**Kick-off: vertical take-off flying wing for mapping**

Survey offices, growers and university field groups want to map land with no runway or catapult. We will sell them, from our catalogue, a flying wing drone that takes off and lands vertically and cruises on its wing. We plan 150 a year.

**Flight**
- Span 2150 mm. Cruise at 20 m/s.
- Payload up to 0.9 kg, including the standard camera.
- With that camera alone, on 80% of the battery: 0.25 h of hover, or 0.8 h of cruise.
- Battery voltage 22.2 V, to suit our buyers' chargers.
- At most 9 kg at take-off with full payload.
- In level hover with full payload, lift of at least 1.5 times the weight, for gusts.
- Flight loads of 3 g, and level landings at three times the weight.

**Camera**
- 0.3 kg; body 62 x 62 x 42 mm; lens 40 mm across and 35 mm long, looking straight down; four M3 threads on a 48 mm square.

**In the field**
- One person sets it up from a car, without a toolbox. Taken down, no part measures more than 1 m along any side.
- The battery is changed without tools.
- Only the landing gear comes within 120 mm of level ground, because of stubble.
- It works in sun and light rain, from light frost to 40 °C.
- The operator can stop all motors both at the aircraft and by radio.
- Wings must interchange between aircraft, as buyers will order spares.

**Making it**
We have a normal light-airframe workshop for machining, cutting, printing, forming, laminating, bonding and painting. The usual outside firms mould, cast, press, extrude and weld for us, and supply circuit boards and catalogue parts.

Please come back with a layout, the sizes that settle it, and an honest verdict on each point above.

## Design

**What has to be lifted, and for how long**

The first mass budget is 6.4 kg with the camera. Adding up the pieces gives about 7.2 kg, or 7.8 kg with full payload, still to be weighed. I size for the heavier figures.

The wing and body cover about 0.76 m². At 20 m/s the air pressure is 245 Pa, so 7.8 kg needs a lift coefficient of 76.5 / (0.76 x 245) = 0.41, which is comfortable for a tailless wing. Hover sets the battery. A 19 Ah pack at 22.2 V holds 422 Wh, of which 337 Wh may be used.

**Fixed lift rotors and a pusher**

Tilting two rotors would save the pusher drive, about 0.27 kg. It would add two pivots that must carry full thrust and never jam in transition. I choose four fixed lift rotors and one pusher, and accept about 0.8 kg of idle lift drives in cruise.

The lift propellers are 15 x 5 inch. Four ideal discs need about 580 W in hover, and I allow 1130 W for real propellers and motors: 337 / 1130 = 0.30 h at 7.2 kg. A 12 inch propeller has 64% of the disc area and needs 1.25 times the power, which leaves only 0.24 h.

The rotors stand 808 mm apart fore and aft and 944 mm across. The front disc then passes about 17 mm ahead of the swept leading edge, so the booms can hardly be shorter.

**Why the front motors are larger**

A stable flying wing must balance ahead of its neutral point. I estimate that point at 90 mm ahead of the rotors' middle, and put the balance at about 115 mm. Flow calculation and weighing must confirm this 25 mm lead before the first flight. Full payload in the nose moves it to about 141 mm. The front pair then carries (404 + 141) / 808 = 67% of 76.5 N, or 26 N each.

Four equal 35 N motors would leave a margin of 1.36, which is too little. The front motors are therefore 4116s of 45 N and the rear ones 4110s of 35 N, all direct drive. In hover the front ones need about 0.87 x 26 / 45 = 0.50 N m, against 0.68 N m rated.

The pusher gives 31 N static; cruise takes about 9 N.

**Skins that come off a former**

Laminated skins would be stiffer. But each aircraft has eight thin curved pieces, 1,200 a year, and each would need a lay-up and a cure. Vacuum-formed ASA takes its shape in one heating and stands up to sunlight. The body is 0.9 mm thick and the wing 0.45 mm.

So thin a skin would buckle alone, so each closed wing is filled, except in the bay above the boom, with 30 kg/m³ polyurethane foam: 4.8 litres, or 144 g a wing. Bars drawn out through the root leave the cable ducts to the boom. Ribs, webs and body frames are 3 mm laser-cut plywood that slots together. Small sculpted fittings are sintered PA12, which needs no tools at these numbers.

**Wings that slide on**

At 3 g each wing panel lifts about 78 N at 357 mm from the seam, or 28 N m. A 20 x 18 mm carbon tube has a section modulus of 270 mm³, so it sees 103 MPa even if it works alone.

One tube can't hold the wing's angle. A rear motor at full thrust twists the wing with 35 N x 466 mm = 16 N m. A second tube of 12 x 10 mm, 87 mm behind, takes that as a couple of about 187 N.

The sleeves of all bodies and wings cure on one master jig, so wings interchange. The tubes have 1.5 mm of end play at each end, so the root ribs seat first. A sprung slider drops into a grooved pin, and a coin pushed into a slot in the belly frees it. A latched wing can still move out by 1 mm. Power and signal sockets float by 0.5 mm, so they don't fight the tubes.

**Booms with the load inside**

A bare tube with clamped motor mounts would be simpler, but controllers and wires would hang in the weather. Each boom is instead one blown ASA shell, 0.9 mm thick, from cup to cup, around a 16 x 14 mm carbon tube. One mould serves both sides; routing makes them left and right.

Full front thrust bends the tube at the yoke by 45 N x 298 mm = 13.4 N m. With a modulus of 166 mm³ that is 81 MPa. Two sintered yokes are screwed to aluminium hardpoints, each held by two ribs. Aluminium spacers take the screws' clamping force, because nylon would creep.

The lift controllers sit inside the saddle with their fins over vents. Air leaves through the arms and cups.

**Elevons**

Each is 46 mm deep and 520 mm long. Full air pressure over its whole area at 20 m/s gives 245 x 0.0239 x 0.023 = 0.13 N m, against 0.4 N m rated at the servo. Arm and horn are both 20 mm, so the drive is 1:1. An aramid strip under the upper skin forms the hinge and seals the gap, which separate pin hinges wouldn't do.

**Landing on stubble**

Four separate legs could catch in stubble, so I use two closed loops with long runners. They are rotomoulded PA6 with a 12 x 10 mm carbon tube in each leg. At three times the weight each side takes 115 N. The balance lies so far forward that up to 87% of this, or 100 N, goes through the front foot, 122 mm inboard of the runner: 12 N m, or 139 MPa in the tube. Each foot has two M4 screws, so a damaged skid can be changed.

**Power and wiring**

All five motors at peak draw 2 x 49 + 2 x 34 + 39 = 205 A, within the 210 A plug. There is no main fuse. Each wing has one of 80 A, the pusher one of 50 A, and the two 5 V converters their own, so a shorted drive leaves the controls alive. A wing's brief peak of 83 A lies just over its fuse's rating. A blown one would lose the aircraft in hover, so the fuse's time curve at 40 °C must be checked, or a larger one fitted.

Motor leads run on top of the boom tube. Supply and signal leads run through the wing ducts to the root plugs. Motors, servos, controllers, receivers and propellers are bought; the power board is our own.

**Assembly and service**

The plywood frame is built with its sleeves, firewall and skid blocks, and bonded into the lower shell. The skids go on and the upper shell closes it. Equipment goes in and out through one long hatch, held by a front catch and rear magnets.

The pack drops in, slides forward 30 mm and is strapped. It goes in before the wings: with one wing on, the aircraft stands only with the battery's weight in it.

**Check against the brief**

- Span: met, 2150 mm over the winglets.
- Payload: balance allows 0.9 kg, and lift does but for the hot-day shortfall below; the tray and floor are to be tested with it at 3 g.
- Camera: it fits its removable tray, but whether the 38 mm window clips the corners of its picture is to be tested.
- Hover, 0.25 h with the camera: reached by calculation, with little reserve. Leads, glue and paint may add 0.4 kg, and I put the parachute at 0.3 kg. At 7.9 kg hover takes 1130 x (7.9 / 7.2)^1.5 = 1300 W, and 19 x 22.2 x 0.8 / 1300 = 0.26 h. A 16 Ah pack of the same size and 1.9 kg would give only 0.22 h. Full payload, at 8.5 kg, leaves about 0.23 h. The 19 Ah cells cost more; whether they give 205 A, and the 0.25 h at the weighed mass, is to be tested.
- Cruise, 0.8 h at 20 m/s: 337 / 330 W = 1.02 h, to be tested. Two minutes of hover would cut it to about 0.9 h.
- Battery voltage: met, 22.2 V.
- Take-off mass: to be weighed. I estimate 7.8 kg, and about 8.2 kg if leads, glue and paint add another 0.4 kg; 8.5 kg with the parachute.
- Lift margin: missed on a hot day with the parachute. In cool air 2 x 45 / 0.67 = 134 N level, or 1.75 times the weight at 7.8 kg; about 1.65 at 8.2 kg and 1.6 at 8.5 kg. Air at 40 °C is 8% thinner, which leaves just under 1.5 at 8.5 kg, and a low battery gives less still. The front drives need more thrust, to be measured in both conditions and checked once the aircraft is weighed and balanced with its parachute.
- 3 g flight and hard landings: tube stresses are low; whole wing and skids to be tested.
- Taken-down size: met. A wing measures 896 x 870 mm with its propellers turned across the boom, and the body is 887 mm long.
- Set-up and battery change: met, with a coin to release the wings and the battery in first.
- Ground clearance: met, 138 mm under the pusher propeller.
- Rain and temperature: to be tested. The lift controllers are coated and the cups drain, but the belly has open vents, and the hatch and its catch have no seal above the battery and power board; one must be added.
- Motor stop: met by radio. A switch under the right wing root also stops all five motors, but it lies between turning propellers, about 245 mm from the nearest disc, and must move to where a hand can reach it safely.
- Interchangeable wings: depends on the master jig; to be tested across aircraft.
- Volume of 150 a year: the processes suit it; not costed.

The main weakness remains: losing one lift motor in hover loses the aircraft. It could fall on someone, and protection from that is missed. The body must take a parachute that cuts the motors as it opens; its place, its effect on the balance and its lowest opening height are to be worked out, and below that height people must stand clear. The parachute isn't in the model that follows yet, and holds up its release.

design.py (build123d, millimetres) builds the pieces and their assembly, and ends with product, the parts list, where each made piece names the folder of its shop programs. Its other words: bodies: what moves as one, the first standing still; joins: how the copies of a body hold; joints: a tree, each at 0 in the pose drawn; stops: copies that meet at the end of a range; loops: pins that close a linkage; followers: pushed along until they touch; springs: their two ends; cables: drawn only; order: each copy with the way it comes from, and how far; show: about six seconds of the product at work; yearly: how many are made in a year; spec: the ratings, loads, sizes and flows of such a product; drives: what moves each axis; tools: tool points with their payload; balances: it walks, flies, swims or balances. Part 1 of 4:

FILE: design.py
"""VTOL flying wing of 2150 mm span: four lift rotors on two booms, a pusher and two elevons.

x points forward, y to the left wing and z up. The airframe's pieces are built about the chord plane (z = 0),
where upper and lower skins meet, and about the middle of the four lift rotors (x = 0).
"""

import math
from functools import cache

from build123d import *


UP, DOWN = 1, -1
CHORD_Z = 298  # chord plane above the floor
GLUE = 0.1  # bond line
FIT = 0.14  # frames and ribs stand this far inside the skin
PLY = 3  # plywood of frames and ribs
SLOT = PLY + 0.2
LEAD_IN = 0.5  # chamfer on bores, spigots and tube ends
M3_CLEAR, COUNTERSINK = 3.4, 6.9  # ISO 273 and ISO 10642

# Lines plan of the skins' inner face. A row is one fore-and-aft section:
# y, nose x, tail x, then for the back and for the belly: crest x, height there, fullness of the nose, height at the tail, slope at the tail.
SEAM_Y, TIP_Y = 195, 1004
BODY_LINES = [
    (0, 558, -278, 373, 111, -0.14, 44, 1.2, 338, 77, 0.2, 30, 1.2),
    (30, 547, -262, 373, 104.5, -0.14, 30, 1.2, 338, 72.5, 0.2, 21, 1.2),
    (55, 517, -231, 363, 87, -0.13, 9, 1.1, 331, 60.5, 0.19, 7, 1.25),
    (75, 468, -206, 334, 62, -0.1, 2.8, 0.9, 309, 42, 0.14, 2.5, 1.35),
    (95, 403, -187, 283, 43.5, -0.05, 1.2, 0.6, 271, 25, 0.07, 1.1, 1.5),
    (120, 362, -172, 234, 35, -0.01, 0.7, 0.3, 231, 18.5, 0.01, 0.7, 1.6),
    (155, 337, -160, 208, 33, 0, 0.5, 0.2, 208, 17.5, 0, 0.5, 1.6),
]
ROOT_LINE = (SEAM_Y, 315, -105, 190, 32, 0, 0.5, 0.2, 190, 17, 0, 0.5, 1.6)
TIP_LINE = (TIP_Y, -110, -312, -164, 13.5, 0, 0.5, 0.05, -164, 7.5, 0, 0.5, 1.6)
ROOT_FILLET = 48  # the trailing edge curves back by this much from the elevon to the seam
BODY_WALL, WING_WALL = 0.9, 0.45
SEAM_LAP, NOSE_TAPE_T = 12, 0.25  # a glass tape laps both skins along the leading edge
SEAM_GAP = 0.6
TAIL_X = -254  # face of the tail stub
TAIL_RING, TAIL_FLANGE = (12, 1), (1.2, 5)  # length and wall; thickness and width of its flange on the firewall
BODY_STATIONS = tuple(range(-208, 209, 13))
WING_STATIONS = tuple(range(180, 1021, 40))

HATCH_X, HATCH_HALF, HATCH_CORNER = (-80, 382), 61, 38
HATCH_GAP, HATCH_LEDGE, HATCH_FRAME = 0.5, 8, 1.5
HOLDER_T = 4  # of the bars under the frame that carry the ejectors and the magnets
CATCH_X, CATCH_WINDOW, CATCH_TRAVEL = 343, (20, 14), 5.5
CATCH_Z, CATCH_SEAT_X, CATCH_SPRING = 105, 312, 14  # axis, seat and length of its spring
CATCH_BODY, CATCH_FLANGE, CATCH_END_X = (100, 109), 2, 366  # z of the bolt, its flanges, and the end of their guides
CATCH_PLAY, GUIDE_PLAY, CATCH_RAMP = 0.25, 0.15, 30  # under the frame; over and under the flanges; degrees from upright
EJECTOR, EJECTOR_PIN, EJECTOR_LIFT = (5, 14), (2.5, 10), 4  # two spring plungers raise the hatch's front edge when the bolt is drawn
EJECTOR_AT, EJECTOR_Z, EJECTOR_CUP = (367, 17), (88, 104), 10  # z of their feet and tips; depth of their cups
MAGNET_D, MAGNET_H, MAGNET_AT = 10, 3, (HATCH_X[0] + 16, 20)  # two pairs hold 28 N against 9 N of suction at the rear edge

# Camera port under the nose
PORT_X, PORT_Z, PORT_D = 450, -81, (60, 46)
GLASS_D, GLASS_T, PORT_BORE = 40, 2, 38

# Elevons
ELEVON_Y, ELEVON_CHORD, ELEVON_GAP = 498, 47, 1.2
ELEVON_TRAVEL = 25
HINGE_Z, HINGE_GAP = 3.3, 0.4  # the hinge lies just under the upper skin
HINGE_SWEEP = math.degrees(math.atan2(ROOT_LINE[2] - TIP_LINE[2], TIP_Y - SEAM_Y))
HINGE_LENGTH = (TIP_Y - ELEVON_Y) / math.cos(math.radians(HINGE_SWEEP))
ELEVON_CORE = [(-0.8, -0.25), (-46, -2.8), (-46, -4.5), (-5, -7.7)]  # section about the hinge, bevelled to go down
ELEVON_SKIN = 0.5
ELEVON_SLOPE, PLY_SLOPE = 3.8, 3.2  # degrees, of the elevon's skin and of the hinge ply under it
HINGE_PLY = (20, 0.3)  # aramid cloth
REAR_WEB_X, REAR_WEB_H = 1.2, (7.7, 7.1)  # ahead of the hinge; it tapers with the wing

# Elevon drive, measured ahead of and along the hinge
SERVO_X, LINK_Y, LEVER, LEVER_T = 80, 150, 20, 2  # arm and horn are a parallelogram, 1:1
SERVO_CASE, SERVO_MIDDLE, SERVO_LUG = (30, 35, 10), (87, 126.5), 18.5
COVER_MIDDLE, COVER, COVER_SCREW = (87, 132), (58, 68, 1), (24.5, 29.5)
SERVO_LUGS, LUG_T = [(SERVO_MIDDLE[0] + side * SERVO_LUG, SERVO_MIDDLE[1]) for side in (1, -1)], 1.5
CLEVIS_L, CLEVIS_W, ROD_L = 18, 6, 55
LINK_EYE, LINK_PIN, HORN_BUSH_D = 2, 1.97, 3  # a reamed eye in the arm and a bush in the horn leave the elevon 0.2 degrees of play

# A row is a section: distance along the bend from the wing's tip, nose x, tail x, thickness inboard, thickness outboard
WINGLET_RUN, WINGLET_RADIUS, WINGLET_CANT = 11, 32, 75
WINGLET_LINES = [
    (0, -109.5, -312.5, 14, 8), (14, -118, -317, 13.5, 7.9), (27, -128, -322, 12.6, 7.4), (40, -140, -328, 11.6, 6.8),
    (53, -153, -335, 10.6, 6.2), (70, -172, -343, 9.6, 5.4), (88, -193, -352, 8.8, 4.8), (106, -217, -361, 8, 4.2),
    (124, -244, -370, 7, 3.6), (138, -270, -376, 6, 3), (150, -298, -381, 4.8, 2.3), (157, -325, -383, 3.5, 1.7), (162, -356, -380, 1.8, 1),
]
WINGLET_WALL, WINGLET_SPIGOT = 0.8, 12
WINGLET_LEAN = 60  # of the line from its root to its tip

# Booms: one smooth shell from cup to cup, round a carbon tube that carries the motors.
ROTOR_X, BOOM_Y, BOOM_Z = 404, 472, -31  # the shell is widest at the tube's axis
CUP_D, CUP_RIM_D, CUP_BORE, CUP_TOP, CUP_BOTTOM, CUP_EDGE = 62, 58, 54, -3, -45, 8
CUP_MOUTH, CUP_LID = 42, (3, 4)  # its opening below; z and edge radius of the lid that is routed off
CUP_SHOULDER, CUP_DRAFT = (-14, 28), 0.3  # z and radius where the cup draws in toward its rim; a degree of draft
CUP_FLOOR_Z, CUP_FLOOR_T = -19, 2.5
CUP_WINDOW, CUP_WINDOW_R = (17, 8), 18
LINER_D, LINER_LEDGE = 56.2, (3, 2)  # width and thickness of the ledge under the floor
CUP_LUG, CUP_LUG_R, CUP_LUG_PLAY, CUP_TWIST = (2.8, 9, 3), 24.8, 0.3, 45  # the floor is turned under four lugs, which take the thrust
# A row is a section: x, half width, top, bottom, fullness.
BOOM_NECK = [
    (398, 30, -3.5, -44.6, 4), (387, 28, -3.7, -44.4, 3.8), (376, 24.2, -4.8, -43.6, 3.3), (363, 19.6, -8.4, -42.3, 2.7),
    (346, 15.3, -12.3, -41.2, 2.4), (322, 12.4, -14.3, -40.7, 2.3), (292, 11.2, -14.7, -40.6, 2.2),
]
FRONT_SWELL = [
    (258, 11, -14.7, -40.6, 2.2), (228, 11.1, -14.1, -40.6, 2.2), (202, 12, -11.2, -40.6, 2.2), (180, 13.9, -5.8, -40.8, 2.2),
    (159, 17, -1.3, -41.2, 2.4), (139, 20.3, 1.5, -41.7, 2.9), (116, 22.7, 3.6, -42, 3.7),
]
SADDLE = [(x, 23.5, 5, -42, 4) for x in (85, 50, 10, -30, -62)]
REAR_SWELL = [
    (-92, 23.3, 4.8, -42, 3.9), (-124, 22.3, 2.5, -41.8, 3.5), (-150, 20.3, -1.5, -41.4, 2.9), (-173, 17.3, -6.2, -41, 2.4),
    (-196, 14.1, -11, -40.7, 2.2), (-222, 11.9, -14, -40.6, 2.2), (-255, 11, -14.7, -40.6, 2.2),
]
BOOM_WALL, BOOM_GAP = 0.9, 0.4  # the saddle is routed to the wing's underside, and stands so far clear of it
BOOM_TUBE, TUBE_PLAY = (16, 14, 780), 0.3  # the play of a bonded tube in its bore
TUBE_HOLE, BOOM_PLUG_T = 17, 2  # the tube slides in through the back of the rear cup
COLLAR, YOKE_WEB, YOKE_FOOT = (19.4, 20), (8, -17), 12  # thickness and top of the web; width of the foot
BOOM_SCREW_X, BOOM_SCREW_Y, BOOM_SEAT_Z, KEY_HOLE = (106, -85), 15.5, -34, 8.5
BOOM_SCREWS = [(x, side * BOOM_SCREW_Y) for x in BOOM_SCREW_X for side in (1, -1)]
BOOM_BOSS, BOSS_HOLE = 9.5, 12.5  # the bosses pass freely through the wing's skin
BOOM_SPACER = (7, 4.2)  # aluminium sleeves in the bosses take the screws' preload, and seat round the nuts' holes
BOOM_WASHER = (8, 4.3, 0.5)  # ISO 7092 for M4; it laps the boss round the sleeve
HARDPOINT, HARDPOINT_Z = (16, 60, 2), -4  # it passes through both boom ribs
HARDPOINT_HOLE = 5.4  # for an M4 self-clinching nut
LIFT_ESC, ESC_FINS = (50, 10, 16), (12, 1.2, 4)  # two stand on edge inside the saddle, outboard of the tube
LIFT_ESC_X, LIFT_ESC_Z = (38, -20), -37  # their middles and their lower edge
ESC_RAIL, ESC_RAIL_Y = (100, 4, 11), 9.5  # their seat on the tube, and its face
ESC_VENT, ESC_VENT_Y = (40, 6), 15.5  # under each one's fins; the air leaves through the arms and the cups
LEAD_SLOT, LEAD_AT = (52, 9), (15, 12)  # in the wing's lower skin, over the controllers' pads
LEAD_WAY, LEAD_WAY_Z = (13, 4.4), (-19.3, -16.7)  # the motor's leads run on top of the tube, and rise to pass the liner

# Lift motors: 4116 outrunner in front and 4110 behind, four M3 on a 25 circle; propeller on a 4 pilot with two M3, 12 apart
LIFT_MOTORS, LIFT_PCD, PROP_PCD = [(46, 35), (46, 30)], 25, 12
LEAD_OUTLET, WINDING_Z = (14.5, 13), 8.5  # a notch in the motor's base, toward the arm: from this radius, and its width
LIFT_PROP = (381, 127, 32, 22, 7)  # 15 x 5 inch: diameter, pitch, chord, hub diameter, hub height
# Pusher: 35 mm outrunner, four M3 on 19 x 25, M6 propeller shaft
PUSHER_Z, PUSHER_MOTOR, PUSHER_HOLES, MOUNT_PCD, PLATE_T = 5, (35, 50), (19, 25), 44, 3
PUSHER_SCREWS = [(PUSHER_HOLES[0] / 2, 0), (0, PUSHER_HOLES[1] / 2), (-PUSHER_HOLES[0] / 2, 0), (0, -PUSHER_HOLES[1] / 2)]
PUSHER_PROP = (330, 203, 27, 22, 10)  # 13 x 8 inch
PUSHER_LEAD_Z, GROMMET = -20, (8, 11, 14)  # the grommet's bore, groove and flanges

# Skids: one smooth hollow loop with rounded edges, in a plane that leans inward.
SKID_Y, SKID_LEAN, SKID_SPLAY = 165, 29, 22  # degrees: the plane leans in, and the legs splay fore and aft
SKID_T, SKID_EDGE = 15.4, 7.5
LEG_W, RUNNER_H = (29, 35), (24, 26)  # along the straight, and where it has widened into the corner
SKID_RADII, SKID_WIDENING = (26, 7), (55, 400)  # outside and inside the corner; the length over which it widens, and the radius that leads into it
SKID_ENDS = (252, 274)  # up the plane from the runner's middle, to the front and the rear foot
SKID_WALL, LEG_STUB = 1.5, (22, 9)  # length and corner radius of the closed ends that are routed off
LEG_TUBE = (12, 10, 250)
FOOT, FOOT_FLARE, FOOT_PILOT = (36, 52, 5), (26, 26), (18, 2.5)  # the flare's thickness at the flange, and its height
FOOT_SCREW_Y, FOOT_HOLE, FOOT_FLOAT = 19.5, 4.8, 2  # ISO 273 coarse for M4; a foot may lie so much further fore and aft
FOOT_INSERT, FOOT_BOSS, PILOT_PLAY = (5, 8), (11, 12), 0.3  # M4 heat-set insert
FOOT_PAD = 57  # length of the pad that a foot lies on; it reaches further inboard, round the inner insert
SKID_WEB, SKID_FLANGE, SKID_BLOCK_Z, FOOT_OFF = 4, 1.5, (-36, -19), 19

# Frame of the body
NOSE_FRAME_X, MID_FRAME_X, REAR_FRAME_X = 392, 150, -45  # rear faces
NOSE_FRAME_HALF = 88  # at the seam
HATCH_SILL = {MID_FRAME_X: 43, REAR_FRAME_X: 33}  # they are cut down to this under the hatch
LONGERON_Y, LONGERON_Z = 45, (-19, 24)  # inner face; the floor lies under it and the avionics tray on it
FLOOR_END_X, FLOOR_TABS_X, TAB = 490, (225, 340), 16
STRINGER_Y, STRINGER_Z, STRINGER_TAB = 22, (-5, 13), 10
LONGERON_TABS = [(side * (LONGERON_Y + PLY / 2), sum(LONGERON_Z) / 2) for side in (1, -1)]
STRINGER_TABS = [(side * (STRINGER_Y + PLY / 2), sum(STRINGER_Z) / 2) for side in (1, -1)]
SHELF_Z, SHELF_L = 66, 58
TRAY_END_X, TRAY_SCREW, TRAY_TAB_Y = 162, (156, 39), 34
VENTS_X, VENT = (108, -120), (40, 6)
FOOT_X = (MID_FRAME_X + PLY + FOOT_OFF, REAR_FRAME_X - FOOT_OFF)

# Wing joint. A joiner: x, z, diameter, y of the rib that holds its end.
FRONT_JOINER, REAR_JOINER = (62, 5, 20, 443), (-25, 1, 12, 303)
SLEEVE_PLAY, SLEEVE_WALL = 0.15, 0.5  # the sleeves of every body and wing cure on the mandrels of one master jig, so that wings interchange
JOINER_PLAY = 1.5  # at each end, so that the wings seat on their root ribs and latch, in frost too
# A root connector: x, size, pins at (x, z), their diameter. Its socket floats in a cage, so that the joiners alone locate the wing.
POWER_PLUG = (30, (22.5, 16, 11), [(5.45, 0), (-5.45, 0)], 4.5)  # XT90
SIGNAL_PLUG = (2, (16, 16, 8), [(x, z) for x in (-3.5, 0, 3.5) for z in (1.8, -1.8)], 1.5)  # six-pin MPX
PLUG_Z, PLUG_FLOAT, PLUG_FLANGE = 3, 0.5, 2
LATCH_X, LATCH_Z, LATCH_TRAVEL, LATCH_SPRING = 115, 4, 3, 11
PIN_D, PIN_GROOVE_D, PIN_HEAD, PIN_L, PIN_TIP_D = 10, 6, 8, 16, 3
SLIDER_POCKET, PIN_OVERTRAVEL = 2.3, 0.7  # the pin's groove reaches past the pocket both ways, so that the slider always drops in
PIN_GROOVE = (PLY - PIN_OVERTRAVEL, PLY + SLIDER_POCKET + PIN_OVERTRAVEL)
PIN_TAP, PIN_PLAY = (8.5, 10), 0.8  # M3: thread and core hole; the pin's play in rib and housing
SPRING_D, SPRING_WIRE = 5, 0.5
SLIDER, SLIDER_Z, SLIDER_TAB = (15, 2), (-12, 8), (8, -20.5)  # z from the pin
KEY_SLOT = (18, 4)  # in the belly, under the tab

# Wing frame. A rib: y of its inboard face, and its windows from x to x.
RIBS = {  # they are whole between the spar and the front joiner
    "root": (SEAM_Y, [(220, 280)]),
    "inner": (REAR_JOINER[3], [(160, 220)]),
    "inner boom": (FRONT_JOINER[3], [(122, 156)]),
    "outer boom": (ELEVON_Y - 1 - PLY, [(-12, 14)]),
    "tip": (986, [(-210, -170)]),
}
RIB_RAIL, BOOM_RIB_RAIL = 4.5, 8
SPAR_Y, SPAR_LAP_Z, CAP = (200, 984), 5, (8, 1)
SPAR_TENON = (1.4, 4.7, 24)  # in the root rib: its shoulder and end from the caps' end, and its height
SERVO_DUCT = (12, 15)  # the servo lead's way through the foam
SPAR_SWEEP = math.degrees(math.atan2(ROOT_LINE[3] - TIP_LINE[3], TIP_Y - SEAM_Y))

# Equipment
BATTERY, BATTERY_X, PAD_T = (190, 76, 65), 292, 3  # well forward, so that the aircraft balances ahead of its neutral point
BATTERY_SLIDE, PAD_X = 30, (202, 334)  # it drops through the hatch, then slides forward and down between its stops
BATTERY_PLAY = 5  # behind the pack, which may be so much longer than its nominal size
STOP_X, STOP_H, STOP_TAB_Y = BATTERY_X - BATTERY[0] / 2 - BATTERY_PLAY - PLY, 13, 32  # rear face of the rear stop
STRAP, STRAPS_X = (20, 1.2), (262, 318)
CAMERA, LENS, CAMERA_SCREWS = (62, 62, 42), (40, 35), (24, 24)
SLED_X, SLED_HALF, SLED_WALL, SLED_SCREW = (350, 484), 34, 18, (360, 29)  # the camera's tray; its wall is the battery's front stop
LENS_SLOT_X, SLED_HOOK = (336, 475), 7  # in the floor
BOARD, BOARD_CORNER, BOARD_X, BOARD_HOLE, SPACER_H = (126, 94, 2), 3, 83, (58, 41), 6
# A connector on the board: the socket's size, pitch and diameter of its pins, their distance from the mouth, and the plug's grip
QS10, XT90, XT60 = ((30, 36, 17), 18, 8, 21, 22), ((22, 22.5, 11), 10.9, 5, 18, 16), ((18, 16, 8), 7.2, 3, 14, 12)
OUTLETS = {"battery": (QS10, 63, 0, 0), "left": (XT90, -12, 35, 180), "right": (XT90, -12, -35, 180), "pusher": (XT60, 53, 29, 0)}  # x and y of the mouth, and its turn
BOARD_SOCKETS = {"controller": (-55, 10), "servo": (-55, -10)}
AUTOPILOT, AUTOPILOT_X, AUTOPILOT_PORTS, DAMPER_T = (54, 39, 18), -13, (18, 9, 0, -9, -18), 4
SWITCH_AT, SWITCH_D, SWITCH_L = (110, -150), 7, 19  # under the right wing root
PUSHER_ESC, PUSHER_ESC_AT = (64, 13, 30), (212, 2)  # x and z on a longeron
RADIO, RADIO_AT = (44, 10, 20), (120, -6)
RECEIVER, RECEIVER_AT = (24, 6, 16), (300, 9)
AIRSPEED, AIRSPEED_AT = (22, 12, 18), (300, 9)
WHIP_X, WHIP, DIPOLE = 40, (8, 85), (50, 6, 0.8)  # 915 MHz under the belly; 2.4 GHz inside, one across and one along
DIPOLES_AT = (-128, 27), (-100, 4)  # y and z on the mid bulkhead; x and z on a stringer
GNSS, GNSS_X = (50, 14), 424
PITOT_AT, PITOT_D, PITOT_Z, PITOT_L = (300, 128), 5, (-44, -3), 100
TRAY_Z = LONGERON_Z[1] + PLY
BOARD_Z = TRAY_Z + SPACER_H
LOAD_Z = LONGERON_Z[0] + PAD_T
PACK_TOP = LOAD_Z + BATTERY[2]

ON_FACE = (Align.CENTER, Align.CENTER, Align.MIN)
UNDER_FACE = (Align.CENTER, Align.CENTER, Align.MAX)
FLIP = Rot(180, 0, 0)


# ---------------------------------------------------------------- the lines


def wing_line(y):
    """The wing's section: straight from root to tip, but for the fillet of the trailing edge."""
    line = [a + (b - a) * (y - SEAM_Y) / (TIP_Y - SEAM_Y) for a, b in zip(ROOT_LINE, TIP_LINE)]
    line[2] -= ROOT_FILLET * (max(ELEVON_Y - y, 0) / (ELEVON_Y - SEAM_Y)) ** 2
    return line


@cache
def body_batten():
    """The body's rows and their slopes on a batten that is level at the centreline and runs into the wing."""
    rows = [*BODY_LINES, wing_line(SEAM_Y)]
    slopes = [[1] + [0] * 12 for _ in BODY_LINES] + [[b - a for a, b in zip(wing_line(SEAM_Y - 0.5), wing_line(SEAM_Y + 0.5))]]
    for _ in range(30):
        for i in range(1, len(rows) - 1):
            p, q = rows[i][0] - rows[i - 1][0], rows[i + 1][0] - rows[i][0]
            slopes[i] = [(3 * (q * (b - a) / p + p * (c - b) / q) - q * m - p * n) / (2 * (p + q)) for a, b, c, m, n in zip(*rows[i - 1 : i + 2], slopes[i - 1], slopes[i + 1])]
    return rows, slopes


@cache
def line_at(y):
    y = abs(y)
    if y >= SEAM_Y:
        return wing_line(y)
    rows, slopes = body_batten()
    i = sum(row[0] <= y for row in rows) - 1
    step = rows[i + 1][0] - rows[i][0]
    t = (y - rows[i][0]) / step
    return [(1 + 2 * t) * (1 - t) ** 2 * a + t * t * (3 - 2 * t) * b + step * t * (1 - t) * ((1 - t) * m - t * n) for a, b, m, n in zip(rows[i], rows[i + 1], slopes[i], slopes[i + 1])]


def half_line(line, side):
    """Nose, tail, crest, height, fullness, tail height and tail slope of the back or the belly."""
    return *line[1:3], *(line[3:8] if side == UP else line[8:13])


def rise(x, nose, tail, crest, height, full, end, slope):
    """Height of a half section: an elliptic nose, a reflexed run aft, and a rounded trailing edge."""
    if x > crest:
        s = min((x - crest) / (nose - crest), 1)
        return height * math.sqrt(1 - s * s) * (1 + full * s * s)
    run, edge = (crest - x) / (crest - tail), min(max((x - tail) / (end + 1), 0), 1)
    return (end + (height - end) * (1 - (3 - slope) * run**2 + (2 - slope) * run**3)) * math.sqrt(edge * (2 - edge))


def skin_z(x, y, side, out=0.0):
    """z of the skin's inner face over (x, y), or of a face that lies further out by `out`."""
    at = lambda x, y: rise(x, *half_line(line_at(y), side))
    lean = math.hypot(1, at(x + 0.5, y) - at(x - 0.5, y), at(x, y + 0.5) - at(x, y - 0.5)) if out else 1
    return side * (GLUE + at(x, y) + out * lean)


def skin_point(y, t, side):
    """A point of the inner face: t runs from 0 at the nose to 1, and on to 2 round the trailing edge."""
    half = half_line(line_at(y), side)
    nose, tail, edge = half[0], half[1], half[5] + 1
    x = tail + edge + (nose - tail - edge) * math.cos(t * math.pi / 2) if t <= 1 else tail + edge * (1 - math.sin((t - 1) * math.pi / 2))
    return Vector(x, y, side * (GLUE + rise(x, *half)))


def skin_normal(y, t, side):
    along = skin_point(y, min(t + 0.001, 2 if t > 1 else 1), side) - skin_point(y, max(t - 0.001, 0), side)
    normal = along.cross(skin_point(y + 0.1, t, side) - skin_point(y - 0.1, t, side)) * -side
    return Vector(normal.X, normal.Y, normal.Z * (0 < t < 2)).normalized()


def curve(points):
    return Edge.make_spline(points, parameters=list(range(len(points))))


def skin_curves(y, side, out, flat):
    """The long curve and the trailing edge of one section; the end sections of a loft stay flat."""
    def point(t):
        p = skin_point(y, t, side) + skin_normal(y, t, side) * out
        return Vector(p.X, y, p.Z) if flat else p

    return curve([point(k / 20) for k in range(21)]), curve([point(1 + k / 4) for k in range(5)])


@cache
def skin(stations, side, wall):
    """A half shell of even wall, lofted through the sections at these y."""
    sections = []
    for y in stations:
        inner, outer = (skin_curves(y, side, out, y in (stations[0], stations[-1])) for out in (0, wall))
        sections.append(Wire([*inner, Edge.make_line(inner[1] @ 1, outer[1] @ 1), *outer[::-1], Edge.make_line(outer[0] @ 0, inner[0] @ 0)]))
    return Solid.make_loft(sections)


def steps(first, last, count):
    return [first + (last - first) * k / count for k in range(count + 1)]


def patch(xs, ys, side, inner, outer):
    """A slab that follows the skin over xs and ys, between two faces that lie so far out from its inner face."""
    sections = []
    for y in steps(*ys, 12):
        a, b = (curve([Vector(x, y, skin_z(x, y, side, out)) for x in steps(*xs, 14)]) for out in (inner, outer))
        sections.append(Wire([a, Edge.make_line(a @ 1, b @ 1), b, Edge.make_line(b @ 0, a @ 0)]))
    return Solid.make_loft(sections)


def seam_tape(ys):
    """A tape inside the leading edge that laps the back and the belly; its end sections stay flat."""
    def tape_curve(y, inset):
        nose, square, points = skin_point(y, 0, UP), skin_normal(y, 0, UP), []
        girth = lambda p: math.hypot((p.X - nose.X) * square.X, p.Z)
        for side in (DOWN, UP):
            reach = next(t for t in steps(0, 0.5, 1000) if girth(skin_point(y, t, side)) > SEAM_LAP)
            points.append([skin_point(y, t, side) - skin_normal(y, t, side) * inset for t in steps(reach / 6, reach, 5)])
        points = [*points[0][::-1], Vector(nose.X, y) - square * inset, *points[1]]
        return curve([Vector(p.X, y, p.Z) for p in points] if y in (ys[0], ys[-1]) else points)

    sections = []
    for y in ys:
        outer, inner = tape_curve(y, FIT), tape_curve(y, FIT + NOSE_TAPE_T)
        sections.append(Wire([outer, Edge.make_line(outer @ 1, inner @ 1), inner, Edge.make_line(inner @ 0, outer @ 0)]))
    return Solid.make_loft(sections)


def foil(plane, nose, tail, crest, back, belly, end, slopes=(0.05, 1.6)):
    """A closed wing section with a square trailing edge, on a plane whose x is the chord."""
    halves = []
    for side, height, slope in ((UP, back, slopes[0]), (DOWN, belly, slopes[1])):
        xs = [tail + (nose - tail) * math.cos(k * math.pi / 24) for k in range(13)]
        halves.append([plane.from_local_coords((x, side * rise(x, nose, tail - end - 1, crest, height, 0, end, slope))) for x in xs])
    return Wire([curve(halves[0][::-1] + halves[1][1:]), Edge.make_line(halves[1][-1], halves[0][-1])])


def faired(rows):
    """These rows on a batten, with one more between each two."""
    batten = [[2 * a - b for a, b in zip(*rows[:2])], *rows, [2 * b - a for a, b in zip(*rows[-2:])]]
    between = [[(9 * (b + c) - a - d) / 16 for a, b, c, d in zip(*batten[k : k + 4])] for k in range(len(rows) - 1)]
    return [row for pair in zip(rows, between) for row in pair] + rows[-1:]


def boom_loft(rows, inset):
    """A body through rounded sections across x; with a fullness of 2, a section's back and belly are half ellipses."""
    def section(x, half, top, bottom, full):
        arch = [Vector(0, across, up) / (abs(across) ** full + abs(up) ** full) ** (1 / full) for across, up in circle_of(2, 32, -135)[:25]]
        return [(x, (half - inset) * p.Y, BOOM_Z + ((top - BOOM_Z if p.Z > 0 else BOOM_Z - bottom) - inset) * p.Z) for p in arch]

    left = Face.make_surface_from_array_of_points([section(*row) for row in faired(rows)], 0.01, min_deg=3, max_deg=3).split(Plane.ZX)
    ends = left.edges().sort_by(Axis.X)[::3]
    return Solid(Shell([left, left.mirror(Plane.XZ), *(Face(Wire([edge, edge.mirror(Plane.XZ)])) for edge in ends)]))


def wing_shadow(out):
    """What the wing takes from a boom that lies `out` clear of its lower skin's inner face."""
    sections = []
    for y in steps(BOOM_Y - 32, BOOM_Y + 32, 4):
        belly, edge = skin_curves(y, DOWN, out, True)
        nose, tail, lift = belly @ 0, Vector((edge @ 1).X, y, (belly @ 1).Z), Vector(0, 0, 20)
        sections.append(Wire([belly, *Wire.make_polygon([belly @ 1, tail, tail + lift, nose + lift, nose], close=False).edges()]))
    return Pos(0, -BOOM_Y, 0) * Solid.make_loft(sections)


def skin_plane(x, y, side, x_dir=(1, 0, 0)):
    """The plane that touches the skin's inner face there; its z points into the aircraft."""
    normal = Vector(skin_z(x + 1, y, side) - skin_z(x - 1, y, side), skin_z(x, y + 1, side) - skin_z(x, y - 1, side), -2).normalized() * side
    return Plane((x, y, skin_z(x, y, side)), x_dir=Vector(x_dir) - normal * normal.dot(Vector(x_dir)), z_dir=normal)


def room(points, side, fit=FIT):
    """How far up or down a piece may reach over all these (x, y)."""
    return min((skin_z(x, y, side, -fit) for x, y in points), key=lambda z: z * side)


def winglet_plane(run):
    """The plane across the winglet, so far along its bend, in the winglet's own frame."""
    turn = min(max(run - WINGLET_RUN, 0) / WINGLET_RADIUS, math.radians(WINGLET_CANT))
    rest = run - min(run, WINGLET_RUN) - turn * WINGLET_RADIUS
    y = TIP_Y + min(run, WINGLET_RUN) + WINGLET_RADIUS * math.sin(turn) + rest * math.cos(turn)
    z = WINGLET_RADIUS * (1 - math.cos(turn)) + rest * math.sin(turn)
    return Plane(WINGLET.inverse() * Plane((0, y, z), x_dir=(1, 0, 0), z_dir=(0, -math.cos(turn), -math.sin(turn))).location)


def point(place, x=0, y=0, z=0):
    return (place * Pos(x, y, z)).position


def way(place, x=0, y=0, z=0):
    return point(place, x, y, z) - place.position


def mirrored(place, flat=False):
    """The same place on the right side, for a piece that is its own mirror image in y or has been mirrored so; a flat piece is turned over."""
    flip = lambda v: Vector(v.X, -v.Y, v.Z)
    return Plane(flip(place.position), x_dir=flip(way(place, x=1)), z_dir=flip(way(place, z=-1 if flat else 1))).location


def lead_in(diameter):
    """What a chamfer takes from the mouth of a bore that runs along +z from the origin."""
    return Solid.make_cone(diameter / 2 + 2 * LEAD_IN, diameter / 2 - LEAD_IN, 3 * LEAD_IN, Plane.XY.offset(-LEAD_IN))


def other_hand(piece):
    with BuildPart() as part:
        add(piece)
        mirror(about=Plane.XZ, mode=Mode.REPLACE)
    return part.part


def pattern(x, y):
    return [(x, y), (-x, y), (-x, -y), (x, -y)]


def circle_of(diameter, count, start=45):
    return [(diameter / 2 * math.cos(a), diameter / 2 * math.sin(a)) for a in (math.radians(start + 360 * k / count) for k in range(count))]


def foot_place(end):
    """The middle of the front (0) or rear (1) foot's face, in the skid's frame; x points away from the other foot."""
    return Location((FOOT_X[end], 0, SKID_ENDS[end]), (0, 0, 180 * end))


def leg_point(end, z, outward=0.0):
    """(x, z) in the skid's plane, so far outward from the front (0) or rear (1) leg's axis."""
    splay = math.radians(SKID_SPLAY)
    return point(foot_place(end), (SKID_ENDS[end] - z) * math.tan(splay) + outward / math.cos(splay)).X, z


def outlet_place(name):
    """The middle of a socket's mouth on the board; x points out of it."""
    (size, *_), x, y, turn = OUTLETS[name]
    return Location((x, y, BOARD[2] + size[2] / 2), (0, 0, turn))


def outlet_pins(name):
    """(x, y) of plus and minus on the board."""
    _, pitch, _, back, _ = OUTLETS[name][0]
    return [tuple(point(outlet_place(name), -back, side * pitch / 2))[:2] for side in (-1, 1)]


def spar_edge(side):
    """The middle of a spar cap's outer face, at the root and at the tip."""
    return [Vector(x := line_at(y)[3], y, skin_z(x, y, side, -FIT)) for y in SPAR_Y]


AIRFRAME = Location((0, 0, CHORD_Z))
HINGE = Location((line_at(ELEVON_Y)[2] + ELEVON_CHORD, ELEVON_Y, HINGE_Z), (0, 0, HINGE_SWEEP))  # y runs along the left elevon's hinge
SPAR = Location((line_at(SPAR_Y[0])[3], SPAR_Y[0], 0), (0, 0, 90 + SPAR_SWEEP))  # x runs along the left spar
SPAR_LENGTH = (SPAR_Y[1] - SPAR_Y[0]) / math.cos(math.radians(SPAR_SWEEP))
WINGLET = Location((0, TIP_Y, 0), (WINGLET_LEAN, 0, 0))
BOOM = Location((0, BOOM_Y, 0))
CUPS = [Location((sign * ROTOR_X, 0, 0), (0, 0, 90 - 90 * sign)) for sign in (1, -1)]  # in the boom's frame; x points away from the arm
RUNNER_Z = SKID_EDGE - point(Rot(SKID_LEAN, 0, 0), 0, SKID_EDGE - SKID_T / 2, SKID_EDGE - RUNNER_H[0] / 2).Z  # the runner lies on the floor
SKID = Location((0, SKID_Y, RUNNER_Z - CHORD_Z), (SKID_LEAN, 0, 0))  # z runs up the left skid's plane
LEG = Location((0, 0, 0), (0, 180 - SKID_SPLAY, 0)) * Pos(0, 0, FOOT_PILOT[1])  # in a foot's frame: z runs down the leg from its tube's end
COVER_SEAT = skin_plane(*tuple(point(HINGE, *COVER_MIDDLE))[:2], DOWN, way(HINGE, x=1)).location * Pos(0, 0, 0.4)
MAGNET_SEAT = skin_plane(*MAGNET_AT, UP).location
FIREWALL_TAPS = [(y, PUSHER_Z + z) for y, z in circle_of(MOUNT_PCD, 4)]


# ---------------------------------------------------------------- body: shells and hatch


def hatch_outline(grow):
    with BuildSketch() as outline:
        with Locations((sum(HATCH_X) / 2, 0)):
            RectangleRounded(HATCH_X[1] - HATCH_X[0] + 2 * grow, 2 * (HATCH_HALF + grow), HATCH_CORNER + grow)
    return outline.sketch


@cache
def hatch_patch(inner, outer):
    return patch((HATCH_X[0] - 14, HATCH_X[1] + 14), (-HATCH_HALF - 12, HATCH_HALF + 12), UP, inner, outer)


def belly_openings():
    """Camera, legs, cooling air, wing latches, pitot, antenna and safety switch."""
    with BuildSketch() as openings:
        with Locations((PORT_X, 0)):
            Circle(GLASS_D / 2)
        with Locations([(FOOT_X[end], side * point(SKID, 0, (FOOT[1] - FOOT_PAD) / 2, SKID_ENDS[end]).Y) for end in (0, 1) for side in (1, -1)]):
            RectangleRounded(FOOT[0] + 2, round(FOOT_PAD * math.cos(math.radians(SKID_LEAN))) + 2.5, 17)
        with Locations([(x, y) for x in VENTS_X for y in (-2 * VENT[1], 0, 2 * VENT[1])]):
            SlotOverall(*VENT)
        with Locations([(LATCH_X, side * (SEAM_Y - sum(PIN_GROOVE) / 2)) for side in (1, -1)]):
            SlotOverall(*KEY_SLOT)
        with Locations(PITOT_AT):
            Circle(PITOT_D / 2 + 0.5)
        with Locations(SWITCH_AT, (WHIP_X, 0)):
            Circle(SWITCH_D / 2 + 0.5)
    return openings.sketch


def body_shell(side, openings):
    with BuildPart() as part:
        add(skin(BODY_STATIONS, side, BODY_WALL))
        with Locations((TAIL_X, 0, 0)):
            Box(1000, 2 * SEAM_Y - SEAM_GAP, 400, align=(Align.MIN, Align.CENTER, Align.CENTER), mode=Mode.INTERSECT)
        extrude(openings, 200, both=True, mode=Mode.SUBTRACT)
    return part.part


def make_upper_shell():
    return body_shell(UP, hatch_outline(HATCH_GAP))


def make_lower_shell():
    return body_shell(DOWN, belly_openings())


def make_body_nose_tape():
    """It cures as a lip on the lower shell, and then lines up the upper one."""
    with BuildPart() as part:
        add(seam_tape([y for y in BODY_STATIONS if abs(y) < SEAM_Y - PLY]))
    return part.part


def catch_window():
    with BuildSketch() as window:
        with Locations((CATCH_X, 0)):
            RectangleRounded(*CATCH_WINDOW, 2)
    return window.sketch


def make_hatch():
    with BuildPart() as part:
        add(hatch_patch(0, BODY_WALL))
        extrude(hatch_outline(0), 200, mode=Mode.INTERSECT)
        extrude(catch_window(), 200, mode=Mode.SUBTRACT)
    return part.part


def make_hatch_frame():
    """The ledge that the hatch lies on: one closed ring, cemented under the edge of the opening."""
    with BuildPart() as part:
        add(hatch_patch(-FIT - HATCH_FRAME, -FIT))
        extrude(hatch_outline(HATCH_LEDGE), 200, mode=Mode.INTERSECT)
        extrude(hatch_outline(-HATCH_LEDGE), 200, mode=Mode.SUBTRACT)
    return part.part


def make_ejector_holder():
    """Bonded under the front of the frame, with a cup for an ejector on each side of the bolt."""
    ledge, front, (x, y) = HATCH_X[1] - HATCH_LEDGE, HATCH_X[1] + HATCH_LEDGE - 1, EJECTOR_AT
    foot, bar = EJECTOR_Z[0] - 1.5, round(skin_z(front, y, UP, -HATCH_FRAME)) - HOLDER_T
    with BuildPart() as part:
        with Locations((front, 0, bar)):
            Box(HATCH_LEDGE, 2 * y, 12, align=(Align.MAX, Align.CENTER, Align.MIN))
        with BuildSketch(Plane.XZ.offset(y), Plane.XZ.offset(-y)):
            rim = EJECTOR_Z[0] + EJECTOR_CUP
            Polygon((x, foot), (ledge + 2, foot), (front, bar), (front, bar + 12), (ledge, bar + 12), (ledge, rim), (x, rim), align=None)
        extrude(amount=3, both=True)
        with Locations([(x, side * y, foot) for side in (1, -1)]):
            Cylinder(EJECTOR[0] / 2 + 1.6, rim - foot, align=ON_FACE)
        with Locations([(x, side * y, EJECTOR_Z[0]) for side in (1, -1)]):
            Cylinder(EJECTOR[0] / 2 + GLUE, EJECTOR_CUP, align=ON_FACE, mode=Mode.SUBTRACT)
        add([Pos(x, side * y, rim) * FLIP * lead_in(EJECTOR[0] + 2 * GLUE) for side in (1, -1)], mode=Mode.SUBTRACT)
        add(hatch_patch(-HATCH_FRAME - 2 * FIT, 20), mode=Mode.SUBTRACT)
    return part.part


def make_magnet_holder():
    """Bonded under the rear of the frame, with the seats of two magnets."""
    seats, rear = (MAGNET_SEAT, mirrored(MAGNET_SEAT)), HATCH_X[0] - HATCH_LEDGE + 4
    with BuildPart() as part:
        add(hatch_patch(-HATCH_FRAME - HOLDER_T, -HATCH_FRAME - 2 * FIT))
        with Locations((rear, 0, 0)):
            Box(MAGNET_AT[0] - MAGNET_D / 2 - 1.5 - rear, 2 * MAGNET_AT[1] + MAGNET_D, 200, align=(Align.MIN, Align.CENTER, Align.MIN), mode=Mode.INTERSECT)
        with BuildSketch([Plane(seat).offset(MAGNET_H + 0.5) for seat in seats]):
            with Locations((-MAGNET_D / 2, 0)):
                SlotCenterToCenter(MAGNET_D, MAGNET_D + 5)
        extrude(amount=MAGNET_H + 2)
        with Locations(seats):
            Cylinder(MAGNET_D / 2 + GLUE, 2 * MAGNET_H + 0.5, align=ON_FACE, mode=Mode.SUBTRACT)
    return part.part


def make_catch_housing():
    """A channel under the hatch, with a groove each side for the bolt's flanges, and two ears for the ejectors."""
    length, floor_z, width = CATCH_END_X - CATCH_SEAT_X, CATCH_BODY[0] - GUIDE_PLAY, CATCH_WINDOW[1]
    from_rear = (Align.MIN, Align.CENTER, Align.MIN)
    with BuildPart() as part:
        with Locations((CATCH_SEAT_X - 2, 0, floor_z - 1.5)):
            Box(length + 2, width + 2 * CATCH_FLANGE + 3, 18, align=from_rear)
        with Locations([(EJECTOR_AT[0] - 1, side * (EJECTOR_AT[1] - 2), EJECTOR_Z[1]) for side in (1, -1)]):
            Box(12, 13, 12, align=ON_FACE)
        with Locations((CATCH_SEAT_X, 0, floor_z)):
            Box(length + 10, width, 20, align=from_rear, mode=Mode.SUBTRACT)
            Box(length + 10, width + 2 * CATCH_FLANGE, CATCH_FLANGE + 2 * GUIDE_PLAY, align=from_rear, mode=Mode.SUBTRACT)
        add(hatch_patch(-FIT, 12), mode=Mode.SUBTRACT)
    return part.part


def make_catch_bolt():
    """Its ribbed button lies flush in the hatch, and its tongue reaches under the frame."""
    rear, front, ledge = CATCH_SEAT_X + CATCH_SPRING, CATCH_X + CATCH_WINDOW[0] / 2, HATCH_X[1] - HATCH_LEDGE
    button, width = CATCH_WINDOW[0] - CATCH_TRAVEL - 0.2, CATCH_WINDOW[1] - 0.6
    top, under = skin_z(CATCH_X, 0, UP, BODY_WALL), room([(ledge, width / 2)], UP, HATCH_FRAME + FIT + CATCH_PLAY)
    (low, high), tip, bevel = CATCH_BODY, ledge + CATCH_TRAVEL - 1, 0.6
    heel = tip - (under - bevel - low) * math.tan(math.radians(CATCH_RAMP))
    with BuildPart() as part:
        with BuildSketch(Plane.XZ):
            Polygon((rear, low), (heel, low), (tip, under - bevel), (tip - 2 * bevel, under), (ledge - 2, under), (ledge - 2, high), (rear, high), align=None)
        extrude(amount=width / 2, both=True)
        with Locations((rear, 0, low)):
            Box(CATCH_END_X - rear, width + 2 * CATCH_FLANGE, CATCH_FLANGE, align=(Align.MIN, Align.CENTER, Align.MIN))
        with BuildSketch(Plane.XY.offset(CATCH_Z)):
            with Locations((front - 0.1 - button / 2, 0)):
                RectangleRounded(button, width - 0.2, 2)
        extrude(amount=top - CATCH_Z)
        with Locations([(front - button * k / 4, 0, top) for k in (1, 2, 3)]):
            Box(1.2, width, 1, mode=Mode.SUBTRACT)
        with BuildSketch(Plane.YZ.offset(rear)):
            with Locations((0, CATCH_Z)):
                Circle(1.8)
        extrude(amount=-5)
    return part.part


def make_camera_port():
    with BuildPart() as part:
        with Locations((PORT_X, 0, PORT_Z)):
            Cone(PORT_D[1] / 2, PORT_D[0] / 2, 22, align=ON_FACE)
        fillet(part.edges().sort_by(Axis.Z)[0], 1.5)
        with Locations((PORT_X, 0, PORT_Z)):
            Cylinder(PORT_BORE / 2, 30, align=ON_FACE, mode=Mode.SUBTRACT)
            Cylinder(GLASS_D / 2 + 0.3, GLASS_T + 0.4, align=ON_FACE, mode=Mode.SUBTRACT)
        add(patch((PORT_X - 36, PORT_X + 36), (-36, 36), DOWN, -20, BODY_WALL + FIT), mode=Mode.SUBTRACT)
    return part.part


def make_pitot_boss():
    x, y = PITOT_AT
    with BuildPart() as part:
        with Locations((x, y, PITOT_Z[1] - 2)):
            Cylinder(8, 20, align=UNDER_FACE)
            Hole(PITOT_D / 2 + GLUE)
        add(patch((x - 12, x + 12), (y - 12, y + 12), DOWN, -FIT, 20), mode=Mode.SUBTRACT)
    return part.part


# ---------------------------------------------------------------- body: frame


def frame_outline(x, thickness, half=None, fit=FIT):
    """The body's section at x, out to y = half, or all round."""
    at = lambda y: [(x, y), (x + thickness, y)]
    if half:
        ys = steps(-half, half, 40)
    else:
        half = next(y / 10 for y in range(2000) if min(abs(room(at(y / 10 + 0.8), side, 0)) for side in (UP, DOWN)) < 2)
        ys = [half * math.sin(math.radians(a)) for a in steps(-75, 75, 24)]
    back, belly = ([(y, room(at(y), side, fit)) for y in ys] for side in (UP, DOWN))
    with BuildSketch() as outline:
        with BuildLine():
            Spline(back)
            Spline(belly)
            for end in (0, -1):
                if ys[-1] == half:
                    Line(back[end], belly[end])
                else:
                    Polyline(back[end], (math.copysign(half, ys[end]), 0), belly[end])
        make_face()
    return outline.sketch


def hatch_notch(x):
    """What hatch and frame take from the bulkhead at x, which then bears the ledge."""
    inner, outer = HATCH_HALF - HATCH_LEDGE - 2, HATCH_HALF + HATCH_LEDGE + 0.5
    under = lambda y: (y, room([(x, y), (x + PLY, y)], UP, HATCH_FRAME + FIT + 2 * GLUE))
    half = [(inner, HATCH_SILL[x]), *map(under, steps(inner, outer, 5)), (outer, 150)]
    with BuildSketch() as notch:
        Polygon(*half, *((-y, z) for y, z in half[::-1]), align=None)
    return notch.sketch


def rib_outline(y, tail=None, short=4):
    """The wing's section for a rib whose inboard face is at y."""
    at = lambda x: [(x, y), (x, y + PLY)]
    nose = line_at(y + PLY)[1] - short
    tail = tail or next(x for x in range(round(line_at(y)[2]), 0) if room(at(x), UP) - room(at(x), DOWN) > 4.5)
    xs = [tail + (nose + 3 - tail) * math.cos(a) for a in steps(math.acos(1 - 3 / (nose + 3 - tail)), math.pi / 2, 20)]
    back, belly = ([(x, room(at(x), side)) for x in xs] for side in (UP, DOWN))
    with BuildSketch() as outline:
        with BuildLine():
            Spline(back)
            Spline(belly)
            Line(back[0], belly[0])
            Line(back[-1], belly[-1])
        make_face()
    return outline.sketch


def rib_windows(y, windows, rail=RIB_RAIL):
    with BuildSketch() as sketch:
        for rear, front in windows:
            top, bottom = (room([(rear + 4, y), (front - 4, y)], side) for side in (UP, DOWN))
            with Locations(((rear + front) / 2, (top + bottom) / 2)):
                height = round(top - bottom - 2 * rail)
                RectangleRounded(front - rear, height, min(height, front - rear, 16) / 2 - 0.5)
    return sketch.sketch


def sleeve_d(joiner):
    return joiner[2] + SLEEVE_PLAY + 2 * SLEEVE_WALL


def plug_holes(play):
    """For the root connectors. In the wing they run straight on to the boom, as the leads' ducts."""
    with BuildSketch() as holes:
        for x, size, *_ in (POWER_PLUG, SIGNAL_PLUG):
            with Locations((x, PLUG_Z)):
                Rectangle(size[0] + 2 * play, size[2] + 2 * play)
    return holes.sketch


def joint_holes(play):
    """The holes that the ribs on both sides of the wing seam share."""
    with BuildSketch() as holes:
        for joiner in (FRONT_JOINER, REAR_JOINER):
            with Locations(joiner[:2]):
                Circle(sleeve_d(joiner) / 2 + GLUE)
        add(plug_holes(play))
    return holes.sketch

def make_nose_bulkhead():
    with BuildPart() as part:
        with BuildSketch(Plane.YZ):
            add(frame_outline(NOSE_FRAME_X, PLY))
            with Locations((0, LONGERON_Z[0])):
                Rectangle(2 * LONGERON_Y - 14, SHELF_Z - 4 - LONGERON_Z[0], align=(Align.CENTER, Align.MIN), mode=Mode.SUBTRACT)  # the camera passes
                Rectangle(2 * (LONGERON_Y + PLY + GLUE), PLY + GLUE, align=(Align.CENTER, Align.MAX), mode=Mode.SUBTRACT)  # the floor passes
                Rectangle(LENS[0] + 2, 30, align=(Align.CENTER, Align.MAX), mode=Mode.SUBTRACT)  # the lens passes
            with Locations((0, SHELF_Z - 4)):
                RectangleRounded(2 * LONGERON_Y + 4, 42, 5, align=(Align.CENTER, Align.MAX), mode=Mode.SUBTRACT)  # fingers and the camera's lead pass
            with Locations([(side * (NOSE_FRAME_HALF + 10), 0) for side in (1, -1)]):
                Rectangle(20, 2 * SEAM_LAP + 8, mode=Mode.SUBTRACT)  # the nose tape passes
            with Locations(LONGERON_TABS):
                Rectangle(SLOT, TAB + 2 * GLUE, mode=Mode.SUBTRACT)
            with Locations((0, SHELF_Z + PLY / 2)):
                Rectangle(2 * TAB + 2 * GLUE, SLOT, mode=Mode.SUBTRACT)
            with Locations((0, -46)):
                SlotOverall(76, 28, mode=Mode.SUBTRACT)
            with Locations((0, SHELF_Z + PLY)):
                RectangleRounded(GNSS[0] + 6, GNSS[1] + 8, 3, align=(Align.CENTER, Align.MIN), mode=Mode.SUBTRACT)  # the GNSS receiver passes
            with Locations((65, 14), (-65, 14)):
                SlotOverall(56, 20, rotation=90, mode=Mode.SUBTRACT)
        extrude(amount=PLY)
    return part.part


def make_mid_bulkhead():
    """Open on top, under the hatch. It carries the front legs."""
    with BuildPart() as part:
        with BuildSketch(Plane.YZ):
            add(frame_outline(MID_FRAME_X, PLY, SEAM_Y - PLY - GLUE))
            with Locations((0, LONGERON_Z[0] - PLY - GLUE)):
                Rectangle(2 * (LONGERON_Y + PLY + GLUE), 200, align=(Align.CENTER, Align.MIN), mode=Mode.SUBTRACT)
            add(hatch_notch(MID_FRAME_X), mode=Mode.SUBTRACT)
            with Locations((69, 9), (-69, 9)):
                SlotOverall(50, 28, rotation=90, mode=Mode.SUBTRACT)
            with Locations((137, 7), (-137, 7)):
                SlotOverall(88, 32, mode=Mode.SUBTRACT)
        extrude(amount=PLY)
    return part.part


def make_rear_bulkhead():
    """It carries the rear legs and takes the pusher's thrust."""
    with BuildPart() as part:
        with BuildSketch(Plane.YZ):
            add(frame_outline(REAR_FRAME_X, PLY, SEAM_Y - PLY - GLUE))
            add(hatch_notch(REAR_FRAME_X), mode=Mode.SUBTRACT)
            with Locations((0, 4)):
                SlotOverall(36, 30, rotation=90, mode=Mode.SUBTRACT)
            with Locations((63, -6), (-63, -6)):
                SlotOverall(24, 18, rotation=90, mode=Mode.SUBTRACT)
            with Locations(LONGERON_TABS):
                Rectangle(SLOT, TAB + 2 * GLUE, mode=Mode.SUBTRACT)
            with Locations(STRINGER_TABS):
                Rectangle(SLOT, STRINGER_TAB + 2 * GLUE, mode=Mode.SUBTRACT)
            with Locations((TRAY_TAB_Y, TRAY_Z - PLY / 2), (-TRAY_TAB_Y, TRAY_Z - PLY / 2)):
                Rectangle(TAB + 0.4, SLOT, mode=Mode.SUBTRACT)
        extrude(amount=PLY)
    return part.part


def make_longeron():
    (low, high), rear = LONGERON_Z, REAR_FRAME_X + PLY
    with BuildPart() as part:
        with BuildSketch(Plane.XZ):
            with Locations(((rear + NOSE_FRAME_X) / 2, (low + high) / 2)):
                Rectangle(NOSE_FRAME_X - rear, high - low)
                Rectangle(NOSE_FRAME_X - rear + 2 * PLY, TAB)
            with Locations([(x, low) for x in FLOOR_TABS_X]):
                Rectangle(TAB, 2 * PLY)
            for joiner in (FRONT_JOINER, REAR_JOINER):
                with Locations(joiner[:2]):
                    Circle(sleeve_d(joiner) / 2 + GLUE, mode=Mode.SUBTRACT)
            with Locations([(x, (low + high) / 2) for x in (252, 350)]):
                SlotOverall(54, 26, mode=Mode.SUBTRACT)
        extrude(amount=PLY / 2, both=True)
    return part.part


def make_stringer():
    """From the rear bulkhead to the firewall."""
    (low, high), rear = STRINGER_Z, TAIL_X + PLATE_T
    with BuildPart() as part:
        with BuildSketch(Plane.XZ):
            with Locations(((rear + REAR_FRAME_X) / 2, (low + high) / 2)):
                Rectangle(REAR_FRAME_X - rear, high - low)
                Rectangle(REAR_FRAME_X - rear + 2 * PLY - 0.4, STRINGER_TAB)
        extrude(amount=PLY / 2, both=True)
    return part.part


def make_floor():
    """It carries the battery and the camera."""
    half = LONGERON_Y + PLY
    with BuildPart() as part:
        with BuildSketch():
            with Locations((MID_FRAME_X, 0)):
                Rectangle(FLOOR_END_X - MID_FRAME_X, 2 * half, align=(Align.MIN, Align.CENTER))
            chamfer(vertices().group_by(Axis.X)[-1], 14)
            with Locations([(x, side * half) for x in FLOOR_TABS_X for side in (1, -1)]):
                Rectangle(TAB + 2 * GLUE, 2 * (PLY + GLUE), mode=Mode.SUBTRACT)
            with Locations([(x, side * (BATTERY[1] + STRAP[1]) / 2) for x in STRAPS_X for side in (1, -1)]):
                SlotOverall(STRAP[0] + 4, 3, mode=Mode.SUBTRACT)
            with Locations([(x, 0) for x in (172, 232, 290)]):
                RectangleRounded(32, 52, 10, mode=Mode.SUBTRACT)
            with Locations((sum(LENS_SLOT_X) / 2, 0)):
                RectangleRounded(LENS_SLOT_X[1] - LENS_SLOT_X[0], LENS[0] + 1, 8, mode=Mode.SUBTRACT)
            with Locations([(STOP_X + PLY / 2, side * STOP_TAB_Y) for side in (1, -1)]):
                Rectangle(SLOT, TAB + 2 * GLUE, mode=Mode.SUBTRACT)
            with Locations([(SLED_SCREW[0], side * SLED_SCREW[1]) for side in (1, -1)]):
                Circle(M3_CLEAR / 2, mode=Mode.SUBTRACT)
        extrude(amount=PLY)
    return part.part


def make_battery_stop():
    """Tabbed into the floor and bonded between the longerons."""
    with BuildPart() as part:
        with BuildSketch(Plane.YZ):
            Rectangle(2 * (LONGERON_Y - GLUE), STOP_H, align=(Align.CENTER, Align.MIN))
            with Locations((STOP_TAB_Y, 0), (-STOP_TAB_Y, 0)):
                Rectangle(TAB, PLY, align=(Align.CENTER, Align.MAX))
        extrude(amount=PLY)
    return part.part


def make_camera_tray():
    """A drawer on the floor: its toe hooks under the floor, and two screws under the hatch hold it."""
    (rear, front), wall_x, toe_x = SLED_X, BATTERY_X + BATTERY[0] / 2 + 0.5, LENS_SLOT_X[1] - 0.5
    with BuildPart() as part:
        with BuildSketch():
            with Locations(((rear + front) / 2, 0)):
                RectangleRounded(front - rear, 2 * SLED_HALF, 3)
            with Locations((PORT_X, 0)):
                Circle(LENS[0] / 2 + 0.2, mode=Mode.SUBTRACT)
            with Locations(((rear + wall_x) / 2 + 2, 0), ((wall_x + PORT_X - CAMERA[0] / 2) / 2 + 3, 0)):
                RectangleRounded(22, 44, 8, mode=Mode.SUBTRACT)  # the rear one is for two fingers
        extrude(amount=PAD_T)
        with Locations((wall_x, 0, 0)):
            Box(3, 2 * SLED_HALF, SLED_WALL, align=(Align.MIN, Align.CENTER, Align.MIN))
        for side in (1, -1):
            with BuildSketch(Plane.XZ.offset(side * (SLED_HALF - 1))):
                Polygon((wall_x, 0), (front - 4, 0), (front - 4, PAD_T + 2), (wall_x + 3, SLED_WALL), (wall_x, SLED_WALL), align=None)
            extrude(amount=1, both=True)
        with BuildSketch(Plane.XZ):
            under = -PLY - 0.2
            Polygon((toe_x - 3.5, 1), (toe_x - 3.5, under - 2.5), (toe_x + SLED_HOOK, under - 2.5), (toe_x + SLED_HOOK, under - 1), (toe_x + SLED_HOOK - 3, under), (toe_x, under), (toe_x, 1), align=None)
        extrude(amount=10, both=True)
        with Locations([(SLED_SCREW[0], side * SLED_SCREW[1], PAD_T) for side in (1, -1)], [Location((PORT_X + x, y, 0), (180, 0, 0)) for x, y in pattern(*CAMERA_SCREWS)]):
            CounterSinkHole(M3_CLEAR / 2, COUNTERSINK / 2, PAD_T, 90)
    return part.part


def make_avionics_tray():
    rear = REAR_FRAME_X + PLY
    with BuildPart() as part:
        with BuildSketch():
            with Locations((rear, 0)):
                Rectangle(TRAY_END_X - rear, 2 * (LONGERON_Y + PLY) - 1, align=(Align.MIN, Align.CENTER))
            with Locations((rear, TRAY_TAB_Y), (rear, -TRAY_TAB_Y)):
                Rectangle(2 * PLY, TAB)
            with Locations([(BOARD_X + x, y) for x, y in pattern(*BOARD_HOLE)] + [(TRAY_SCREW[0], side * TRAY_SCREW[1]) for side in (1, -1)]):
                Circle(M3_CLEAR / 2, mode=Mode.SUBTRACT)
            with Locations((BOARD_X + 4, 0)):
                RectangleRounded(122, 66, 14, mode=Mode.SUBTRACT)  # air to the board
        extrude(amount=PLY)
    return part.part


def make_antenna_shelf():
    with BuildPart() as part:
        with BuildSketch():
            Rectangle(SHELF_L, GNSS[0] + 6, align=(Align.MIN, Align.CENTER))
            fillet(vertices().group_by(Axis.X)[-1], 20)
            Rectangle(PLY, 2 * TAB, align=(Align.MAX, Align.CENTER))
        extrude(amount=PLY)
    return part.part


def make_tray_cleat():
    with BuildPart() as part:
        Box(14, 2 * (LONGERON_Y - TRAY_SCREW[1]), 10, align=UNDER_FACE)
        CounterSinkHole(2, 2.3, 8, 90)  # for an M3 heat-set insert
    return part.part


def make_body_rib():
    y = SEAM_Y - PLY
    with BuildPart() as part:
        with BuildSketch(Plane.XZ):
            add(rib_outline(y))
            add(rib_windows(y, [(228, 280), (164, 218)]), mode=Mode.SUBTRACT)
            add(joint_holes(PLUG_FLOAT), mode=Mode.SUBTRACT)
            with Locations((LATCH_X, LATCH_Z)):
                Circle((PIN_D + PIN_PLAY) / 2, mode=Mode.SUBTRACT)
            with Locations((LATCH_X, LATCH_Z + SLIDER_Z[1] + LATCH_SPRING / 2)):
                Rectangle(6, LATCH_SPRING + 0.4, mode=Mode.SUBTRACT)  # room for the latch spring
        extrude(amount=PLY / 2, both=True)
    return part.part


def make_firewall():
    with BuildPart() as part:
        with BuildSketch(Plane.YZ):
            add(frame_outline(TAIL_X, PLATE_T, fit=GLUE / 2))
            with Locations((0, PUSHER_Z)):
                Circle(5, mode=Mode.SUBTRACT)
            with Locations((0, PUSHER_LEAD_Z)):
                Circle(GROMMET[1] / 2, mode=Mode.SUBTRACT)
            with Locations((0, PUSHER_Z + 23)):
                SlotOverall(14, 7, mode=Mode.SUBTRACT)  # air out
            with Locations(STRINGER_TABS):
                Rectangle(SLOT, STRINGER_TAB + 2 * GLUE, mode=Mode.SUBTRACT)
            with Locations(FIREWALL_TAPS):
                Circle(1.5, mode=Mode.SUBTRACT)  # M3
        extrude(amount=PLATE_T)
    return part.part


def tail_section(x, inset):
    """The tail stub's section at x, so far inside the skin."""
    half = next(y for y in steps(0, SEAM_Y, 20000) if line_at(y)[2] > x)
    points = []
    for side, angles in ((UP, steps(-90, 90, 16)), (DOWN, steps(78, -78, 14))):
        for y in (half * math.sin(math.radians(a)) for a in angles):
            nose, tail, *_, end, _ = half_line(line_at(y), side)
            s = (tail + end + 1 - x) / (end + 1)
            t = 1 + math.asin(min(s, 1)) * 2 / math.pi if s > 0 else math.acos(-s * (end + 1) / (nose - tail - end - 1)) * 2 / math.pi
            p, normal = skin_point(y, t, side), skin_normal(y, t, side)
            points.append(Vector(x, y, p.Z) - Vector(0, normal.Y, normal.Z) * inset / (1 - normal.X**2))
    return Wire([Edge.make_spline(points, periodic=True, parameters=list(range(len(points) + 1)))])


def make_tail_ring():
    """It laps both shells in the tail stub, and gives the firewall a face to be bonded to."""
    rear, (length, wall) = TAIL_X + PLATE_T + GLUE, TAIL_RING
    xs = steps(rear, rear + length, 3)
    with BuildPart() as part:
        add(Solid.make_loft([tail_section(x, 2 * GLUE) for x in xs]))
        add(Solid.make_loft([tail_section(x + TAIL_FLANGE[0], 2 * GLUE + wall) for x in xs]), mode=Mode.SUBTRACT)
        with BuildSketch(Plane.YZ.offset(rear)):
            add(Plane.YZ.offset(rear).to_local_coords(Face(tail_section(rear, TAIL_FLANGE[1]))))
            with Locations((0, PUSHER_LEAD_Z)):
                Circle(GROMMET[2] / 2 + 1)
        extrude(amount=TAIL_FLANGE[0] + 1, dir=(1, 0, 0), mode=Mode.SUBTRACT)
    return part.part
